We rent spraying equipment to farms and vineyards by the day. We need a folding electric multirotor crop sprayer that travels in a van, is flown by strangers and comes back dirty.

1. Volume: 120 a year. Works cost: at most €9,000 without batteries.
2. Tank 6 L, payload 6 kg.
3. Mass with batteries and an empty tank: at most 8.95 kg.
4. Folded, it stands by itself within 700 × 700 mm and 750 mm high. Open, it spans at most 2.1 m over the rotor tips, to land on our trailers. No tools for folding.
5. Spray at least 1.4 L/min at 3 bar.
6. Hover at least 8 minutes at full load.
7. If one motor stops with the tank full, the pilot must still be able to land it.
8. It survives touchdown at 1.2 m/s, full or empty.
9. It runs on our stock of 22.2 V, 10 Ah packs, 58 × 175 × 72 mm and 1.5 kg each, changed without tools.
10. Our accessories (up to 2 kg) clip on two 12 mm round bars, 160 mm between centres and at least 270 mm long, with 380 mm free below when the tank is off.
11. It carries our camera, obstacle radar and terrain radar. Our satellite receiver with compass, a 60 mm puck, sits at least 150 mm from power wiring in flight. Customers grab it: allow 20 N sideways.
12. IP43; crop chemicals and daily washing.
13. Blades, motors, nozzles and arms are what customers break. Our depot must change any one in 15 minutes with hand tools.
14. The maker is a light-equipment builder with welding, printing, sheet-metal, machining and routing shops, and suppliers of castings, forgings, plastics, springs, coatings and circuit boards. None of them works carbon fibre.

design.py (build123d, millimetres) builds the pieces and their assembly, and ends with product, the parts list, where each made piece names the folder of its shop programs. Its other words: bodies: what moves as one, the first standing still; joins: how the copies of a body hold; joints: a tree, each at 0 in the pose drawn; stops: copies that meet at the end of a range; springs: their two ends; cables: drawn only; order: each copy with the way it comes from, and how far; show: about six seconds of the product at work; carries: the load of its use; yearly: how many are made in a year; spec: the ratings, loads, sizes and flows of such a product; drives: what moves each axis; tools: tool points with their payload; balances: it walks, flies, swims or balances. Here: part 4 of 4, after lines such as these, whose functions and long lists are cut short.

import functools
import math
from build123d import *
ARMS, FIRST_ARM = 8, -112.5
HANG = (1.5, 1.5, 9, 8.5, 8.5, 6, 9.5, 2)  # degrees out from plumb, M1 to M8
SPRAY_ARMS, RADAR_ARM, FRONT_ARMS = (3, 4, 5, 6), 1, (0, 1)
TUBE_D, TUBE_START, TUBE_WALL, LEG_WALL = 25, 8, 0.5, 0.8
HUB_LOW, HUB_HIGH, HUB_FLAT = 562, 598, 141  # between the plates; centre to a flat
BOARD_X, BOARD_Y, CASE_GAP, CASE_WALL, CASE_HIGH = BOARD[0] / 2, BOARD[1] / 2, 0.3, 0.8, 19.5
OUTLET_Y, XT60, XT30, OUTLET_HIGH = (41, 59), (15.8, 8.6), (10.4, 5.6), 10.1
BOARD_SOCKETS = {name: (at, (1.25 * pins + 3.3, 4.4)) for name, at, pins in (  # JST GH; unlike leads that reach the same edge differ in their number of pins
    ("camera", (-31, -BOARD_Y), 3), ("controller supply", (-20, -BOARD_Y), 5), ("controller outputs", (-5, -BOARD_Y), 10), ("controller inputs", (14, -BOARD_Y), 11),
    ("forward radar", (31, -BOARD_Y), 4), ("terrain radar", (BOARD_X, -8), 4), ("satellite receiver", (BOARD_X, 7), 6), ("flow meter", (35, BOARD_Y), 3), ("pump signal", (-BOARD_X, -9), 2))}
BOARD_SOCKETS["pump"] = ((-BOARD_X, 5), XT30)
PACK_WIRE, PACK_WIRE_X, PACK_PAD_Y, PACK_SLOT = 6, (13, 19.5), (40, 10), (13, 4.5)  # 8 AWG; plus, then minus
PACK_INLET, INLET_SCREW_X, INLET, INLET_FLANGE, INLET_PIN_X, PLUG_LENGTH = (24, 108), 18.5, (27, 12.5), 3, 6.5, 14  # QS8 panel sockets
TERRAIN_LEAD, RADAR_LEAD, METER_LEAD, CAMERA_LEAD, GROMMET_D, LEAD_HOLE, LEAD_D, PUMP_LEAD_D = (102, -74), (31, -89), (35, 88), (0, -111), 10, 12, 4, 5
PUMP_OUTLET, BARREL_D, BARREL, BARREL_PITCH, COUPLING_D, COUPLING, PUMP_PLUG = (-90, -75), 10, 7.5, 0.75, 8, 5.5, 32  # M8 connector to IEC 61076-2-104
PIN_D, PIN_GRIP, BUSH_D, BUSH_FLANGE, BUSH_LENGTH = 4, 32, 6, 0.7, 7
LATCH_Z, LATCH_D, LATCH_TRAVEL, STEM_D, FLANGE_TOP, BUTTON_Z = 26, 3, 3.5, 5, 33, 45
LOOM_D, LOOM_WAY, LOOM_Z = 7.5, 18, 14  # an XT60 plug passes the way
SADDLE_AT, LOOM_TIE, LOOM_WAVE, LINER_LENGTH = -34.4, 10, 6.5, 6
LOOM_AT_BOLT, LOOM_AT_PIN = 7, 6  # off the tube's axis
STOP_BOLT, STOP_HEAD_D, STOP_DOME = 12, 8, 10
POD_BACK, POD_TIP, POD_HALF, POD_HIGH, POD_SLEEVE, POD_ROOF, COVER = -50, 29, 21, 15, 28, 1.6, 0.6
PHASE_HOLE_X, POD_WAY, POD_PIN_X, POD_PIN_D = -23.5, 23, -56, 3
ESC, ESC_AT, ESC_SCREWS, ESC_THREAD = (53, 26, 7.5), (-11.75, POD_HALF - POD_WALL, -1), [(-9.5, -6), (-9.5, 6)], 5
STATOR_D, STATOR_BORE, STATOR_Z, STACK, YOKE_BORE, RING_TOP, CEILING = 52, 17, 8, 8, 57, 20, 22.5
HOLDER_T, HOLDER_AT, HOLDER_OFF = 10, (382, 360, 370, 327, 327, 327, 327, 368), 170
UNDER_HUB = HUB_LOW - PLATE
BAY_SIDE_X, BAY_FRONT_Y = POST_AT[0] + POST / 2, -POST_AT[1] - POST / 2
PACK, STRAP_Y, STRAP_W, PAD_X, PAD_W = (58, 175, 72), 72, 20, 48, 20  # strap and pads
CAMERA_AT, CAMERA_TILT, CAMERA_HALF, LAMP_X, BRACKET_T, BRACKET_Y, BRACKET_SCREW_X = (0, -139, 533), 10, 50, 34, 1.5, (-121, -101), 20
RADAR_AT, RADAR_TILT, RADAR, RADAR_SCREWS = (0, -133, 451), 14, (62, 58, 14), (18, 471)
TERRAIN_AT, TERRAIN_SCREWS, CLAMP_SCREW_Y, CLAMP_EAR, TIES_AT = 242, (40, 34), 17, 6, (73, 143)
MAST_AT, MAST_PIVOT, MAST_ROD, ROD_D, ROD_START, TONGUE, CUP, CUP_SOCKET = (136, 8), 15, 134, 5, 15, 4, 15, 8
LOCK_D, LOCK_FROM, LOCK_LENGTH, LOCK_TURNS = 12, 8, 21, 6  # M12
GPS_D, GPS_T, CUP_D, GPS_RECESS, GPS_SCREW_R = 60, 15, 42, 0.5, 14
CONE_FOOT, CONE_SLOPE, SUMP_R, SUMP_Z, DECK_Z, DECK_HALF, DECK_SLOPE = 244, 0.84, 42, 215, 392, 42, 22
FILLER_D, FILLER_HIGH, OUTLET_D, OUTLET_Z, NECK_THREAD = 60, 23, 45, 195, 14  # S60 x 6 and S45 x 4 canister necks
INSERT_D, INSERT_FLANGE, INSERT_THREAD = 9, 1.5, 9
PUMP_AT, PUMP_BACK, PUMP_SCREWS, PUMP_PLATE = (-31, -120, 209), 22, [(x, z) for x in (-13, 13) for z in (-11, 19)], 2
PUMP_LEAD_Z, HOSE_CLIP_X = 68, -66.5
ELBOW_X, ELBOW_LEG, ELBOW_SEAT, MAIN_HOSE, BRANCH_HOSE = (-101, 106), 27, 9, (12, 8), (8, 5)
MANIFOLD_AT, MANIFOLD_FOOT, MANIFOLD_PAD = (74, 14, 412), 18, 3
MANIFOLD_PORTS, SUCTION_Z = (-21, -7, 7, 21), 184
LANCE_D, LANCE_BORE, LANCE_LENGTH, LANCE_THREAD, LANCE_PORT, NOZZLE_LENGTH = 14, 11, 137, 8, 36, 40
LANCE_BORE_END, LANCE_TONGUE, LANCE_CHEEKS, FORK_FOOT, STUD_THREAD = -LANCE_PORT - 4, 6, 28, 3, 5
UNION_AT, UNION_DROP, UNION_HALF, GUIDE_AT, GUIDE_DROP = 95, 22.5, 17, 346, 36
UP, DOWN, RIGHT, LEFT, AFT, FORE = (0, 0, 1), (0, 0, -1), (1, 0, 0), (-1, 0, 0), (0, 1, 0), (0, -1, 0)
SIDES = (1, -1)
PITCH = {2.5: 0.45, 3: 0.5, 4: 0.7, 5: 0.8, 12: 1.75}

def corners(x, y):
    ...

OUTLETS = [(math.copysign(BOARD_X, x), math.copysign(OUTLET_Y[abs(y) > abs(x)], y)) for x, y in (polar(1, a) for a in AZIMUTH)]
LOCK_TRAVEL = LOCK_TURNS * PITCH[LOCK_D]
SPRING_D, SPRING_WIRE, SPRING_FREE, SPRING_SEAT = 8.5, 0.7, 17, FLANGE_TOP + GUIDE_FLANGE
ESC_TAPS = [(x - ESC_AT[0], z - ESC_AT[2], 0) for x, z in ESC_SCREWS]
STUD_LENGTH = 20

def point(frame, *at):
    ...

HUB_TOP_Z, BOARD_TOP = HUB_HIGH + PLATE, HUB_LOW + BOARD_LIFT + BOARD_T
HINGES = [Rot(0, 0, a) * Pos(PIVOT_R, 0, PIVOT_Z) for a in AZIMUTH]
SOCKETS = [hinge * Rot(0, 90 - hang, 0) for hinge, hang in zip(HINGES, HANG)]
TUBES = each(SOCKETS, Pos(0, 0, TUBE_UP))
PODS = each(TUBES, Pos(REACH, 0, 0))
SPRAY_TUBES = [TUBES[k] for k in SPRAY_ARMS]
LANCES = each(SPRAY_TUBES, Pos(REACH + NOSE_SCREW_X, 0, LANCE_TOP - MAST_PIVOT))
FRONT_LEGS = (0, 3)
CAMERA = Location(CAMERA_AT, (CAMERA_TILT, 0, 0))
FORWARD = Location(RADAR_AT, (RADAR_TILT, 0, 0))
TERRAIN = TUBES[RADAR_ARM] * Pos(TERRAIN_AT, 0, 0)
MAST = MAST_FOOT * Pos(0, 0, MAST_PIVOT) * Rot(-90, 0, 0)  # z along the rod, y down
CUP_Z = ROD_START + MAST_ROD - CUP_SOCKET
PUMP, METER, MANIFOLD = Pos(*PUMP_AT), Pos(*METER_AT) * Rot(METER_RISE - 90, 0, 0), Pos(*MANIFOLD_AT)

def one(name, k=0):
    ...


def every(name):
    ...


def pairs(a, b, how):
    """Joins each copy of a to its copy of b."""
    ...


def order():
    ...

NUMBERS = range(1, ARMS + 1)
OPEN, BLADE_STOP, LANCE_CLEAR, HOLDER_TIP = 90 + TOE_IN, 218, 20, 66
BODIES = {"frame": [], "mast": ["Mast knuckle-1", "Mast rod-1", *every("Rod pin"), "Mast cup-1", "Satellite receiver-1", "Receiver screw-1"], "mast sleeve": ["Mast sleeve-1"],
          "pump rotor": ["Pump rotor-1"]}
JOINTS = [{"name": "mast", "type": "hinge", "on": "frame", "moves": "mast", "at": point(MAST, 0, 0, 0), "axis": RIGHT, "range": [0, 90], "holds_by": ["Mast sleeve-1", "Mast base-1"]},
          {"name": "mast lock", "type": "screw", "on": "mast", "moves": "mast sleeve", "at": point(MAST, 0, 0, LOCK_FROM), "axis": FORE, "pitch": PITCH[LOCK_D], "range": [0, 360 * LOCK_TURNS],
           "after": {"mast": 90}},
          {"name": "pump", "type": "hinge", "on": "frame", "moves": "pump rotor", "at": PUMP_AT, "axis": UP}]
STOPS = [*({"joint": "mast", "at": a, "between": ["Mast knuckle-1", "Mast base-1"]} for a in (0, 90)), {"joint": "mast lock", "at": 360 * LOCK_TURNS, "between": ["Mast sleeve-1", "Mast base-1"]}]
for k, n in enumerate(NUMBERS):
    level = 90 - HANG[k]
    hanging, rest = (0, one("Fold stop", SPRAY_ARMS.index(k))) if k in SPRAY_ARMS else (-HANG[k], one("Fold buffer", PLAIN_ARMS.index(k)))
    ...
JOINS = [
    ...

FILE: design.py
    *pairs("Tank hanger", "Leg", "clamp"), *([one("Leg clip", i), one("Leg", k), "clamp"] for i, k in enumerate(FRONT_LEGS)),
    *pairs("Rail hanger", "Rail", "clamp"), *pairs("Rail cap", "Rail", "glue"),
    *([strap, other, "tie"] for strap in every("Pack strap") for other in every("Battery pack")),
    ["Flight controller-1", "Controller plate-1", "glue"], *([one(name), "Top plate-1", "glue"] for name in ("Radio receiver", "Identification beacon", "Status lamp")),
    ["Forward radar-1", "Radar housing-1", "glue"], ["Mast rod-1", "Mast knuckle-1", "glue"], ["Mast cup-1", "Mast rod-1", "glue"], ["Satellite receiver-1", "Mast cup-1", "glue"],
    ["Mast pin-1", "Mast base-1", "press"], ["Rod pin-1", "Mast knuckle-1", "press"], ["Rod pin-2", "Mast cup-1", "press"], ["Hose clip-1", "Inlet hose-1", "clamp"],
    *([one("Leg tie", i), one("Leg", k), "tie"] for i, k in enumerate(FRONT_LEGS)),
    *([copy, one("Arm tube", RADAR_ARM), "clamp"] for copy in every("Clamp cap") + every("Clamp saddle")), *([tie, one("Arm tube", RADAR_ARM), "tie"] for tie in every("Cable tie")),
    *pairs("Tank insert", "Tank", "weld"), *pairs("Filler neck", "Tank", "weld"), *pairs("Outlet neck", "Tank", "weld"),
    *([hose_name + "-1", fitting, "press"] for hose_name, ends in {
        "Suction hose": ("Outlet cap-1", "Elbow-1"), "Inlet hose": ("Elbow-1", "Pump-1"), "Outlet hose": ("Pump-1", "Elbow-2"),
        "Riser hose": ("Elbow-2", "Flow meter-1"), "Feed hose": ("Flow meter-1", "Manifold-1")}.items() for fitting in ends),
    *pairs("Union", "Union clip", "snap"),
    *([one(name, i), one("Arm tube", k), "glue"] for name in ("Union clip", "Hose guide") for i, k in enumerate(SPRAY_ARMS)),
]


BEND, LOOM_BEND, LEAD = 3.2, 3.05, "black rubber"  # a bend's radius in diameters


def cable(d, finish, *spans, bend=BEND):
    """Each span is (body, point, ...): straight from corner to corner, with a bend at each. Between two spans the cable hangs free."""
    through, r = [], bend * d
    for body, *points in spans:
        points = [Vector(p) for p in points]
        ways = [(b - a).normalized() for a, b in zip(points, points[1:])]
        stations = [(points[0], ways[0])]
        for p, a, b in zip(points[1:], ways, ways[1:]):
            half = math.radians(a.get_angle(b)) / 2
            run = max(r * math.tan(half), d)
            stations += [(p - a * run, a), (p + (b - a).normalized() * run * math.tan(half / 2), (a + b).normalized()), (p + b * run, b)]
        through += [[body, [round(v, 2) for v in at], [round(v, 4) for v in way]] for at, way in [*stations, (points[-1], ways[-1])]]
    return {"d": d, "finish": finish, "through": through}


def points(frame, *local):
    return [point(frame, *at) for at in local]


def plugged(name, run):
    """The last corner of a lead, that far out from its socket, and the socket's mouth."""
    (x, y), (_, high) = BOARD_SOCKETS[name]
    out, mouth = Vector(x, 0) if abs(x) == BOARD_X else Vector(0, y), Vector(x, y, BOARD_TOP + high / 2)
    return mouth + out.normalized() * run, mouth


def loom(k):
    """The side arms' looms run through the leg stays; the others lie in a loop under the nearest window, by which their plugs are reached.
    Each is tied in its hinge block and gripped at its pod, and its slack lies in waves in the tube."""
    (x, y), z = OUTLETS[k], BOARD_TOP + XT60[1] / 2
    if abs(y) == OUTLET_Y[0]:
        hub, entry = [(70, OUTLET_Y[0], z)], -68
    else:
        hub, entry = [(77, OUTLET_Y[1], z), (83, 96, 578)], -53
    hub = [(math.copysign(u, x), math.copysign(v, y), w) for u, v, w in hub]
    waves = [(130 + 70 * i, 0, LOOM_WAVE * (-1) ** (i + 1)) for i in range(4)]
    return cable(LOOM_D, "#4a2428 plastic", ("frame", (x, y, z), *hub, *points(HINGES[k], (entry, 0, LOOM_Z), (-9, 0, LOOM_Z))),
                 (f"arm {k + 1}", *points(TUBES[k], (TUBE_START, 0, 3), (17.5, 0, LOOM_AT_BOLT), (60, 0, LOOM_AT_BOLT), *waves),
                  *points(PODS[k], (-90, LOOM_AT_PIN, 0), (POD_BACK + 6, LOOM_AT_PIN, 0), (-31, ESC_AT[1] - ESC[2], 0))), bend=LOOM_BEND)


def pack_leads(s):
    """Plus and minus, from a pack to its plug, and from the socket to the board's two lands."""
    (x, y), z, found = PACK_INLET, BOARD_TOP + PACK_WIRE / 2, []
    for side, finish, wire_x, pad_y in zip((-1, 1), ("red rubber", LEAD), PACK_WIRE_X, PACK_PAD_Y):
        pin = s * (x + side * INLET_PIN_X)
        found += [cable(PACK_WIRE, finish, ("frame", (pin, PACK[1] / 2, 495), (pin, y, 495), (pin, y, UNDER_HUB - INLET_FLANGE + 10))),
                  cable(PACK_WIRE, finish, ("frame", (pin, y - INLET[1] / 2, z), (pin, y - 13, z), (s * wire_x, BOARD_Y + 7, z), (s * wire_x, pad_y + 20, z), (s * 4, pad_y, z)))]
    return found


def branch(i):
    """An 8 mm hose from the manifold over the deck, out under a rail, and up in an arch that pays out as its arm rises."""
    k, (x, y, z) = SPRAY_ARMS[i], MANIFOLD_AT
    port, s = y + MANIFOLD_PORTS[3 - i], 1 if i < 2 else -1
    lane, out, lean = (88, 118, 42) if i in (0, 3) else (106, 110, 0)
    deck = [[(22, port, z), (22, lane, 424)], [(8, port, z), (8, 72, 416), (38, lane, 424)], [(-6, port, z), (-56, lane, 418)], [(-24, port, z), (-62, lane, 418)]][i]
    rise, union = Vector(s * out, lane, deck[-1][2]), points(TUBES[k], *((UNION_AT - back, 0, -UNION_DROP) for back in (60, ELBOW_SEAT)))
    crest = Vector(union[0]) + Vector(rise.X - union[0][0], lane + lean - union[0][1]).normalized() * (BEND * BRANCH_HOSE[0] + 1)
    return cable(BRANCH_HOSE[0], "clear", ("frame", (x - 10, port, z), *deck, rise, rise + Vector(0, lean / 3, 34)), (f"arm {k + 1}", crest, *union))


def arm_hose(i):
    """On from the union, through the guide, into the lance."""
    n, flat = SPRAY_ARMS[i] + 1, 1 - LANCE_D / 2
    along = (UNION_AT + ELBOW_SEAT, 0, -UNION_DROP), (UNION_AT + 30, 0, -UNION_DROP), (GUIDE_AT - 16, 0, -GUIDE_DROP), (GUIDE_AT + 12, 0, -GUIDE_DROP)
    return cable(BRANCH_HOSE[0], "clear", (f"arm {n}", *points(SPRAY_TUBES[i], *along)), (f"lance {n}", *points(LANCES[i], *((flat - STUD_LENGTH + x, 0, -LANCE_PORT) for x in (-4, 12)))))


def controller_lead(name, x):
    """Down through the front window, and back into the board's edge."""
    corner, mouth = plugged("controller " + name, 17)
    return cable(3.5, LEAD, ("frame", (x, -39, 611), (x, -66, 611), (0.75 * corner.X, corner.Y, 589), corner, mouth))


# Rails and loads:
#   22.2 V, two 6S 10 Ah packs in parallel, each by a 150 A anti-spark plug, its socket under the hub, and two 8 AWG leads soldered into the power board.
#     They give 87 A in hover and 225 A at full thrust, 113 A a plug; one pack alone can hold the hover.
#     Eight XT60I outlets, each by a 14 AWG pair and a signal wire in a braided sleeve to a 40 A speed controller (28 A peak), and three phase leads on to the stator.
#     One XT30 outlet behind a 4 A fuse, with the pump's signal wire, to a four-pole socket under the hub, and by its plug to the pump's own controller (2.5 A).
#   12 V 2 A for the flight controller alone (0.8 A), from a converter and fuse of its own; the second converter backs it up through a diode. A sense wire gives it the packs' voltage.
#   12 V 2 A from the second converter and fuse (0.85 A): camera with lamps, forward radar and terrain radar, each behind its own resettable fuse.
#   5 V from the flight controller: receiver, beacon and status lamp; satellite receiver (serial, and I2C for its compass) and flow meter, each behind a resettable fuse.
# There are no brakes or encoders. The transmitter's motor cut stops the drives; pulling the pack plugs isolates them.
RADAR_TUBE = TUBES[RADAR_ARM]
CABLES = [
    *(loom(k) for k in range(ARMS)),
    *(cable(3.5, LEAD, (f"arm {k + 1}", *points(PODS[k], (PHASE_HOLE_X, ESC_AT[1] - ESC[2], -6), (PHASE_HOLE_X, 0, 4), (PHASE_HOLE_X, 0, POD_HIGH + STATOR_Z - 2.5)))) for k in range(ARMS)),
    *(lead for s in SIDES for lead in pack_leads(s)),
    *(controller_lead(name, x) for name, x in (("supply", -9), ("outputs", -2), ("inputs", 7))),
    cable(3.5, LEAD, ("frame", (-90, -14, 611), (-70, -14, 611), (-44, -56, 620), (-15, -56, 620), (-15, -39, 620))),
    cable(5, LEAD, ("frame", (-90, 22, 612), (-72, 22, 612), (-46, 56, 625), (-12, 56, 613), (-12, 31, 613))),
    cable(3, LEAD, ("frame", (-26, -84, 605), (-26, -73, 605), (-14, -70, 620), (2, -56, 620), (2, -39, 620))),
    cable(3, LEAD, ("frame", (-4, 113, 604), (-4, 100, 604), (10, 56, 613), (10, 31, 613))),
    cable(3.5, LEAD, ("mast", *points(MAST, (0, -GPS_D / 2, CUP_Z + CUP + 6), (0, -46, CUP_Z + CUP + 6), (0, -46, CUP_Z - 8), (-3, -4, CUP_Z - 30), (-5, -2, 70), (-13, -9, 40))),
          ("frame", (98, 7, 619), (80, 7, 614), *plugged("satellite receiver", 30))),
    cable(LEAD_D, LEAD, ("frame", *points(CAMERA, (0, 13, 0), (0, 28, 0)), (*CAMERA_LEAD, 553), (*CAMERA_LEAD, 577), *plugged("camera", 22))),
    cable(3.5, LEAD, ("frame", point(FORWARD, 0, RADAR[2], 18), (0, BAY_FRONT_Y - 9, RADAR_SCREWS[1]), (0, -91.5, RADAR_SCREWS[1] + 1), (0, -91.5, 505), (*RADAR_LEAD, 540),
                      *plugged("forward radar", -RADAR_LEAD[1] - BOARD_Y))),
    cable(LEAD_D, LEAD, (f"arm {RADAR_ARM + 1}", *points(TERRAIN, (-43, 20, -31), (-56, 20, -31)), *points(RADAR_TUBE, (TIES_AT[1] + 8, 3, -16), (TIES_AT[0] - 6, 3, -16), (TIES_AT[0] - 17, 6, -17))),
          ("frame", (82, -143, 532), (88, -130, 532), (94, -110, 502), (*TERRAIN_LEAD, 502), (*TERRAIN_LEAD, 591), (82, -58, 591), (78, -32, 591), *plugged("terrain radar", 33))),
    cable(PUMP_LEAD_D, LEAD, ("frame", point(PUMP, -20.8, 0, PUMP_LEAD_Z), point(PUMP, -40, 0, PUMP_LEAD_Z), (-94, -134, 360), (-98, -126, 410), (-92, -112, 470), (*PUMP_OUTLET, 500),
                    (*PUMP_OUTLET, HUB_LOW - BARREL + COUPLING + 1))),
    cable(4, LEAD, ("frame", (*PUMP_OUTLET, HUB_LOW + 6), (*PUMP_OUTLET, 591), (-78, -26, 591), *plugged("pump", 33))),
    cable(2, LEAD, ("frame", (-80, -34, 590), *plugged("pump signal", 22))),
    cable(3, LEAD, ("frame", *points(METER, (16, 0, 0), (28, 0, 0)), (92, 150, 340), (94, 134, 470), (64, 112, 530), (*METER_LEAD, 546), *plugged("flow meter", METER_LEAD[1] - BOARD_Y))),
    *(run(i) for i in range(len(SPRAY_ARMS)) for run in (branch, arm_hose)),
]

ALLOY, HARD_ALLOY, SHEET, STAINLESS = "aluminium 6061-T6", "aluminium 7075-T6", "aluminium 5052-H32", "stainless steel 316"
LAMINATE, NYLON, BLACKENED, SHAFT_STEEL = "phenolic laminate", "PA12", "blackened steel", "stainless steel 420"
CARBON, BLACK, PLASTIC, GREEN, BLUE, WHITE = "#262626 plastic", "#1f1f21 anodised", "#1c1c1d plastic", "#2cb868 plastic", "#2a4aa8 plastic", "#eeeef0 plastic"


def made(folder, material, finish, **more):
    return {"folder": folder, "material": material, "finish": finish, **more}


def screw(name, finish="stainless steel"):
    return {"bought": name, "material": STAINLESS, "finish": finish}


def unit(name, finish, material, grams, **more):
    return {"bought": name, "finish": finish, "material": material, "grams": grams, **more}


def female(d, at, way, depth, pitch=None):
    return {"male": False, "d": d, "pitch": pitch or PITCH[d], "from": list(at), "to": list(Vector(at) + Vector(way) * depth)}


def male(*sizes):
    return {**female(*sizes), "male": True}


PIECES = {
    "Bottom plate": made("bottom_plate", HARD_ALLOY, BLACK),
    "Top plate": made("top_plate", HARD_ALLOY, BLACK),
    "Lead grommet": unit("split rubber grommet 4 x 12 x 1.2", "black rubber", "rubber EPDM", 0.7),
    "Pump socket": unit("panel socket M8, 4 poles, 30 V 4 A, IP67, with leads", "nickel", "brass", 4,
                        threads=[male(BARREL_D, (0, 0, 0), DOWN, BARREL, BARREL_PITCH), female(COUPLING_D, (0, 0, -BARREL), UP, COUPLING + 1, 1)]),
    "Pump socket nut": unit("panel nut M10 x 0.75", "nickel", "brass", 1.4, threads=[female(BARREL_D, (0, 0, 0), UP, 2.5, BARREL_PITCH)]),
    "Pump plug": unit("plug M8, 4 poles, 30 V 4 A, IP67, on the pump's lead", PLASTIC, "TPU", 5, threads=[male(COUPLING_D, (0, 0, 0), DOWN, COUPLING, 1)]),
    "Pack socket": unit("panel socket QS8-S with side leads, 150 A", PLASTIC, "PA6", 18),
    "Pack socket screw": screw("ISO7380 M3x10"),
    "Pack socket nut": screw("ISO10511 M3"),
    "Nose panel": made("side_panel", LAMINATE, "#14703c plastic"),
    "Side panel": made("side_panel", LAMINATE, CARBON),
    "Standoff": made("standoff", ALLOY, BLACK),
    "Lower hub screw": screw("ISO7380 M3x6"),
    "Upper hub screw": screw("ISO4762 M3x6"),
    "Controller plate": made("controller_plate", LAMINATE, CARBON),
    "Controller screw": screw("ISO7380 M3x10"),
    "Flight controller": unit("agricultural flight controller with power module, 12 V 5 W", BLACK, "aluminium", 85),
    "Radio receiver": unit("2.4 GHz control and video receiver, 5 V 3 W", PLASTIC, "ABS", 45),
    "Identification beacon": unit("remote identification module, 5 V 0.5 W", "#3c4252 plastic", "ABS", 22),
    "Status lamp": unit("status LED module, 5 V 0.5 W", PLASTIC, "ABS", 8),
    "Power board": made("power_board", "FR4", "green plastic"),
    "Board tray": made("board_tray", NYLON, PLASTIC),
    "Board cover": made("board_cover", NYLON, PLASTIC),
    "Board insert": {"bought": "INSERT M3x4"},
    "Board screw": screw("ISO7380 M3x14"),
    "Hinge block": made("hinge_block", HARD_ALLOY, BLACK),
    "Fold buffer": {"bought": "FOOT 10x5", "finish": "black rubber"},
    "Fold stop": unit("stop bolt M4 x 12 with domed urethane head", "blackened steel", "stainless steel 304", 1.8, threads=[male(4, (0, 0, 0), DOWN, STOP_BOLT)]),
    "Fold stop nut": screw("ISO4035 M4"),
    "Loom saddle": made("loom_saddle", NYLON, PLASTIC),
    "Loom tie": unit("cable tie 3 x 100", PLASTIC, "PA6", 0.3),
    "Pivot pin": unit("hardened shoulder screw 4 x 32, M3 x 7", "stainless steel", "stainless steel 420", 4.2, threads=[male(3, (0, 0, -PIN_GRIP), DOWN, 7)]),
    "Thrust sleeve": made("thrust_sleeve", STAINLESS, "stainless steel"),
    "Disc spring": unit("disc spring washer 8 x 3.2 x 0.5, 0.7 high", "stainless steel", "stainless spring steel 301", 0.17),
    "Pivot nut": screw("ISO10511 M3"),
    "Arm socket": made("arm_socket", HARD_ALLOY, BLACK),
    "Pivot bush": made("pivot_bush", "phosphor bronze", "bronze"),
    "Latch button": made("latch_button", ALLOY, "#c4c5c8 anodised"),
    "Latch pin": unit("hardened dowel pin ISO 8734, 3 m6 x 32, 50 HRC", "stainless steel", "stainless steel 420", 1.8),
    "Latch guide": made("latch_guide", "acetal (POM)", "#b9babc plastic"),
    "Latch spring": made("latch_spring", "stainless steel 304", "stainless steel"),
    "Socket screw": screw("ISO7380 M3x10"),
    "Cross bolt": screw("ISO7380 M3x35"),
    "Cross nut": screw("ISO10511 M3"),
    "Bolt cap": made("bolt_cap", NYLON, GREEN),
    "Arm tube": made("arm_tube", HARD_ALLOY, CARBON),
    "Loom guide": made("loom_guide", NYLON, PLASTIC),
    "Loom grip": made("loom_grip", NYLON, PLASTIC),
    "Motor pod": made("motor_pod", ALLOY, BLACK),
    "Pod screw": screw("ISO4762 M2.5x10"),
    "Pod pin": unit("spring pin ISO 8752, 3 x 28", "blackened steel", "stainless steel 420", 0.9),
    "Phase grommet": unit("rubber grommet 6 x 10 x 1.6", "black rubber", "rubber EPDM", 0.5),
    "Pod cover": made("pod_cover", SHEET, BLACK),
    "Cover screw": screw("ISO7380 M2.5x6"),
    "Nose screw": screw("ISO7380 M2.5x6"),
    "Front bumper": made("pod_bumper", NYLON, "#d8322c plastic"),
    "Pod bumper": made("pod_bumper", NYLON, PLASTIC),
    "Speed controller": unit("potted brushless speed controller on an aluminium heat plate, 6S 40 A", PLASTIC, "epoxy", 26, threads=[female(2.5, at, UP, ESC_THREAD) for at in ESC_TAPS]),
    "Heat plate screw": screw("ISO7380 M2.5x5", BLACKENED),
    "Motor base": made("motor_base", ALLOY, BLACK),
    "Motor screw": screw("ISO7380 M3x6"),
    "Stator": unit("frameless outrunner motor 5208 with resin-sealed windings, 300 rpm/V, 22.2 V 600 W", "copper", "copper", 72),
    "Bearing outer ring": {"bought": "BEARING 695"},
    "Bearing inner ring": {"bought": "BEARING 695"},
    "Motor shaft": made("motor_shaft", SHAFT_STEEL, "stainless steel"),
    "Motor cap": made("motor_cap", ALLOY, BLACK),
    "Magnet ring": unit("frameless outrunner motor 5208 with resin-sealed windings, 300 rpm/V, 22.2 V 600 W", "blackened steel", "steel", 42),
    "Shaft clip": screw("DIN6799 4"),
    "Propeller saddle": made("prop_saddle", HARD_ALLOY, BLACK),
    "Propeller plate": made("prop_plate", HARD_ALLOY, BLACK),
    "Hub screw": screw("ISO7380 M3x20"),
    "Blade screw": screw("ISO7380 M3x14"),
    "Blade sleeve": made("blade_sleeve", STAINLESS, "stainless steel"),
    "Lower washer": {"bought": "NYLON M5", "finish": PLASTIC},
    "Upper washer": {"bought": "NYLON M5", "finish": PLASTIC},
    "Wave washer": screw("DIN137 M5"),
    "Left blade": made("left_blade", "PA6-GF30", "#2a2a2b plastic"),
    "Right blade": made("right_blade", "PA6-GF30", "#2a2a2b plastic"),
    "Blade holder": made("blade_holder", "foam", "black foam"),
    "Leg socket": made("leg_socket", ALLOY, BLACK),
    "Leg stay": made("leg_stay", HARD_ALLOY, BLACK),
    "Stay screw": screw("ISO7380 M3x6", BLACKENED),
    "Leg screw": screw("ISO7380 M3x10"),
    "Leg clamp screw": screw("ISO7380 M3x10"),
    "Leg": made("leg", HARD_ALLOY, CARBON),
    "Skid tee": made("skid_tee", ALLOY, BLACK),
    "Tee screw": screw("ISO7380 M3x10"),
    "Skid": made("skid", HARD_ALLOY, CARBON),
    "Foot": made("foot", "silicone", GREEN),
    "Bay floor": made("bay_floor", HARD_ALLOY, BLACK),
    "Bay side": made("bay_side", LAMINATE, CARBON),
    "Bay front": made("bay_front", HARD_ALLOY, BLACK),
    "Bay post": made("bay_post", ALLOY, BLACK),
    "Upper post screw": screw("ISO7380 M3x8"),
    "Lower post screw": screw("ISO7380 M3x8"),
    "Front screw": screw("ISO7380 M3x6"),
    "Battery pack": unit("lithium polymer battery 6S 22.2 V 10 Ah 25C with protection and thermistor", "#303236 plastic", "lithium polymer", 1484),
    "Pack plug": unit("anti-spark plug QS8-S on the pack's leads, 150 A", PLASTIC, "PA6", 16),
    "Pack mat": made("pack_mat", "foam", "black foam"),
    "Pack pad": made("pack_pad", "foam", "black foam"),
    "Pack strap": unit("hook-and-loop strap 20 x 450", "#c9cbd4 fabric", "fabric", 6),
    "Pack stop": made("pack_stop", NYLON, PLASTIC),
    "Stop insert": {"bought": "INSERT M3x4"},
    "Stop screw": screw("ISO7380 M3x6"),
    "Rail hanger": made("rail_hanger", ALLOY, BLACK),
    "Hanger screw": screw("ISO7380 M3x6"),
    "Rail screw": screw("ISO4762 M2.5x10"),
    "Rail": made("rail", HARD_ALLOY, CARBON),
    "Rail cap": made("rail_cap", NYLON, GREEN),
    "Camera bracket": made("camera_bracket", SHEET, BLACK),
    "Bracket screw": screw("ISO7380 M3x10"),
    "Bracket nut": screw("ISO10511 M3"),
    "Camera grommet": unit("split rubber grommet 4 x 12 x 2.7", "black rubber", "rubber EPDM", 0.9),

    "Camera": unit("FPV camera with two LED lamps, 12 V 6 W", PLASTIC, "ABS", 48, threads=[female(3, (s * CAMERA_HALF, 0, 0), (-s, 0, 0), 6) for s in SIDES]),
    "Camera lamp": unit("FPV camera with two LED lamps, 12 V 6 W", "chrome", "aluminium", 2),
    "Camera lens": unit("FPV camera with two LED lamps, 12 V 6 W", "#55565a plastic", "glass", 1),
    "Camera screw": screw("ISO7380 M3x6"),
    "Radar housing": made("radar_housing", NYLON, PLASTIC),
    "Housing insert": {"bought": "INSERT M3x4"},
    "Housing screw": screw("ISO7380 M3x6"),
    "Forward radar": unit("obstacle radar 77 GHz, 12 V 2 W", "#9a9896 plastic", "PBT", 55),
    "Radar plate": made("radar_plate", LAMINATE, CARBON),
    "Terrain radar": unit("terrain-following radar 24 GHz, 12 V 2 W", PLASTIC, "PBT", 95, threads=[female(3, (x, y, 0), DOWN, 9) for x, y in corners(*TERRAIN_SCREWS)]),
    "Radar screw": screw("ISO4762 M3x8"),
    "Clamp saddle": made("clamp_saddle", ALLOY, BLACK),
    "Clamp cap": made("clamp_cap", ALLOY, BLACK),
    "Clamp screw": screw("ISO4762 M3x30"),
    "Clamp nut": screw("ISO10511 M3"),
    "Cable tie": unit("cable tie 3 x 100", PLASTIC, "PA6", 0.3),
    "Leg tie": unit("cable tie 3 x 100", PLASTIC, "PA6", 0.3),
    "Mast plate": made("mast_plate", LAMINATE, CARBON),
    "Mast plate screw": screw("ISO7380 M3x10"),
    "Mast plate nut": screw("ISO10511 M3"),
    "Mast base": made("mast_base", HARD_ALLOY, BLACK),
    "Mast foot screw": screw("ISO4762 M3x12"),
    "Mast pin": screw("ISO2338 3x10"),
    "Mast knuckle": made("mast_knuckle", ALLOY, BLACK, threads=[male(LOCK_D, (0, 0, LOCK_FROM), UP, LOCK_LENGTH)]),
    "Mast sleeve": made("mast_sleeve", ALLOY, BLACK, threads=[female(LOCK_D, (0, 0, LOCK_TRAVEL), UP, LOCK_LENGTH - LOCK_TRAVEL)]),
    "Mast rod": made("mast_rod", HARD_ALLOY, CARBON),
    "Rod pin": unit("spring pin ISO 8752, 1.5 x 8", "blackened steel", "stainless steel 420", 0.1),
    "Mast cup": made("mast_cup", ALLOY, BLACK),
    "Satellite receiver": unit("GNSS receiver with compass, 5 V 0.5 W", "white plastic", "ABS", 34, threads=[female(3, (0, GPS_SCREW_R, 0), UP, 5)]),
    "Receiver screw": screw("ISO7380 M3x6"),
    "Tank": made("tank", "HDPE", WHITE),
    "Filler neck": unit("spin-weld canister neck S60 x 6", WHITE, "HDPE", 16, threads=[male(FILLER_D, (0, 0, FILLER_HIGH), DOWN, NECK_THREAD, 6)]),
    "Outlet neck": unit("spin-weld canister neck S45 x 4", WHITE, "HDPE", 10, threads=[male(OUTLET_D, (0, 0, SUMP_Z - OUTLET_Z), DOWN, NECK_THREAD, 4)]),
    "Tank insert": unit("spin-weld boss with blind brass thread M4 x 9", WHITE, "HDPE", 1.8, threads=[female(4, (0, 0, INSERT_FLANGE), DOWN, INSERT_THREAD)]),
    "Filler cap": unit("vented canister cap S60 x 6 with gasket", PLASTIC, "PP", 22, threads=[female(FILLER_D, (0, 0, 0), DOWN, NECK_THREAD, 6)]),
    "Outlet cap": unit("canister cap S45 x 4 with gasket, strainer and 12 mm push-in port", PLASTIC, "PP", 25, threads=[female(OUTLET_D, (0, 0, 0), DOWN, NECK_THREAD, 4)]),
    "Tank lug": made("tank_lug", ALLOY, BLACK),
    "Lug screw": screw("ISO7380 M4x16"),
    "Blanking washer": {"bought": "NYLON M4", "finish": PLASTIC},
    "Blanking screw": screw("ISO7380 M4x8"),
    "Tank hanger": made("tank_hanger", NYLON, PLASTIC),
    "Tank screw": screw("ISO7380 M4x20"),
    "Leg clip": made("leg_clip", NYLON, GREEN),
    "Collar screw": screw("ISO7380 M3x16"),
    "Collar nut": screw("ISO10511 M3"),
    "Pump bracket": made("pump_bracket", SHEET, BLACK),
    "Pump": unit("diaphragm pump with brushless motor and controller, 24 V 60 W, 3.5 L/min, 4 bar", PLASTIC, "PA6", 200, threads=[female(3, (x, PUMP_BACK, z), FORE, 8) for x, z in PUMP_SCREWS]),
    "Pump rotor": unit("diaphragm pump with brushless motor and controller, 24 V 60 W, 3.5 L/min, 4 bar", "steel", "steel", 60),
    "Pump screw": screw("ISO7380 M3x8"),
    "Chin screw": screw("ISO7380 M4x10"),
    "Elbow": unit("push-in elbow for 12 mm hose", PLASTIC, "acetal", 13),
    "Flow meter": unit("turbine flow meter with 12 mm push-in ends, 5 V 0.1 W", PLASTIC, "acetal", 28),
    "Manifold": unit("push-in manifold 12 mm to 4 x 8 mm", PLASTIC, "acetal", 26),
    "Manifold screw": screw("ISO7380 M4x10"),
    "Elbow collet": unit("push-in elbow for 12 mm hose", BLUE, "acetal", 0.7),
    "Meter collet": unit("turbine flow meter with 12 mm push-in ends, 5 V 0.1 W", BLUE, "acetal", 0.7),
    "Manifold collet": unit("push-in manifold 12 mm to 4 x 8 mm", BLUE, "acetal", 0.7),
    "Suction hose": unit("polyurethane hose 12 x 8", "clear", "TPU", 13, tube=12),
    "Riser hose": unit("polyurethane hose 12 x 8, 255 long", "clear", "TPU", 18, tube=12),
    "Feed hose": unit("polyurethane hose 12 x 8, 270 long", "clear", "TPU", 19, tube=12),
    "Inlet hose": unit("polyurethane hose 12 x 8, 45 long", "clear", "TPU", 3, tube=12),
    "Hose clip": unit("worm-drive hose clip 8 to 12, 5 wide", "stainless steel", STAINLESS, 3),
    "Outlet hose": unit("polyurethane hose 12 x 8, 112 long", "clear", "TPU", 8, tube=12),
    "Union": unit("push-in union for 8 mm hose", PLASTIC, "acetal", 5),
    "Union collet": unit("push-in union for 8 mm hose", BLUE, "acetal", 0.4),
    "Union clip": made("union_clip", NYLON, PLASTIC),
    "Hose guide": made("hose_guide", NYLON, PLASTIC),
    "Lance fork": made("lance_fork", HARD_ALLOY, BLACK),
    "Fork screw": screw("ISO7380 M2.5x10"),
    "Lance": made("lance", ALLOY, BLACK, threads=[male(LANCE_D, (0, 0, -LANCE_LENGTH), DOWN, LANCE_THREAD, 1)]),
    "Lance washer": screw("DIN137 M3"),
    "Lance screw": screw("ISO4762 M3x14"),
    "Stud fitting": unit("push-in stud fitting M5 with gasket, for 8 mm hose", PLASTIC, "acetal", 4, threads=[male(5, (0, 0, 0), DOWN, STUD_THREAD)]),
    "Nozzle body": unit("flat-fan nozzle 110-01 with gasket, anti-drip valve and bayonet cap", PLASTIC, "PP", 17, threads=[female(LANCE_D, (0, 0, 0), UP, LANCE_THREAD, 1)]),
    "Nozzle cap": unit("flat-fan nozzle 110-01 with gasket, anti-drip valve and bayonet cap", "#12a06c plastic", "acetal", 6),
    "Nozzle tip": unit("flat-fan nozzle 110-01 with gasket, anti-drip valve and bayonet cap", "#f0502c plastic", "acetal", 1),
}

product = {
    "name": "Folding crop-spraying octocopter, 6 L",
    "yearly": 120,
    "pieces": PIECES,
    "bodies": BODIES,
    "joins": JOINS,
    "joints": JOINTS,
    "stops": STOPS,
    "springs": [{"copy": one("Latch spring", k), "from": [f"arm {n}", point(SOCKETS[k], 0, 0, SPRING_SEAT)], "to": [f"latch {n}", point(SOCKETS[k], 0, 0, BUTTON_Z)]} for k, n in enumerate(NUMBERS)],
    # At 16.95 kg a rotor hovers on 21 N, 3,800 rpm and 0.5 N m; the motor's 600 W give 39 N at 5,200 rpm. Four nozzles spray 1.6 L/min at 3 bar.
    "drives": [*({"joint": f"rotor {n}", "by": [one("Stator", k), one("Magnet ring", k)], "rated": 0.6, "peak": 0.9, "speed": 31200, "brake": False} for k, n in enumerate(NUMBERS)),
               {"joint": "pump", "by": ["Pump-1", "Pump rotor-1"], "rated": 0.12, "peak": 0.2, "speed": 18000, "brake": False}],
    "tools": [{"on": "Tank-1", "at": [0, 0, 340], "payload_kg": 6}],
    "balances": True,
    "cables": CABLES,
    "order": order(),
    "show": [{"move": {**{f"latch {n}": LATCH_TRAVEL for n in NUMBERS}, **{f"lance {k + 1}": LANCE_CLEAR for k in SPRAY_ARMS}, f"holder {RADAR_ARM + 1}.slide": 60, "mast": 90}, "seconds": 0.6},
             {"move": {f"fold {n}": 90 - hang for n, hang in zip(NUMBERS, HANG)} | {"mast lock": 360 * LOCK_TURNS}, "seconds": 1.6},
             {"move": {**{f"latch {n}": 0 for n in NUMBERS}, **{f"lance {k + 1}": 0 for k in SPRAY_ARMS}, f"holder {RADAR_ARM + 1}.turn": HOLDER_TIP}, "seconds": 0.4},
             {"move": {f"holder {k + 1}" + ".slide" * (k == RADAR_ARM): x - HOLDER_OFF for k, x in enumerate(HOLDER_AT)}, "seconds": 0.6},
             {"move": {f"blade {n}{c}": OPEN for n in NUMBERS for c in "ab"}, "seconds": 0.8},
             {"move": {**{f"rotor {n}": 1440 for n in NUMBERS}, "pump": 1440}, "seconds": 2.2, "steady": True}],
    "carries": [{"on": ["Tank-1"], "newtons": 60}],
    "spec": {"grams": 8950, "volts": 22.2, "ip": 43,
             # The liquid goes on from the manifold through hoses, unions and lances to the nozzles
             "flows": [{"of": "water", "bar": 3, "in": [0, 0, SUMP_Z + 30], "out": point(MANIFOLD, -8, MANIFOLD_PORTS[0], 0), "bore": 4}]},
}
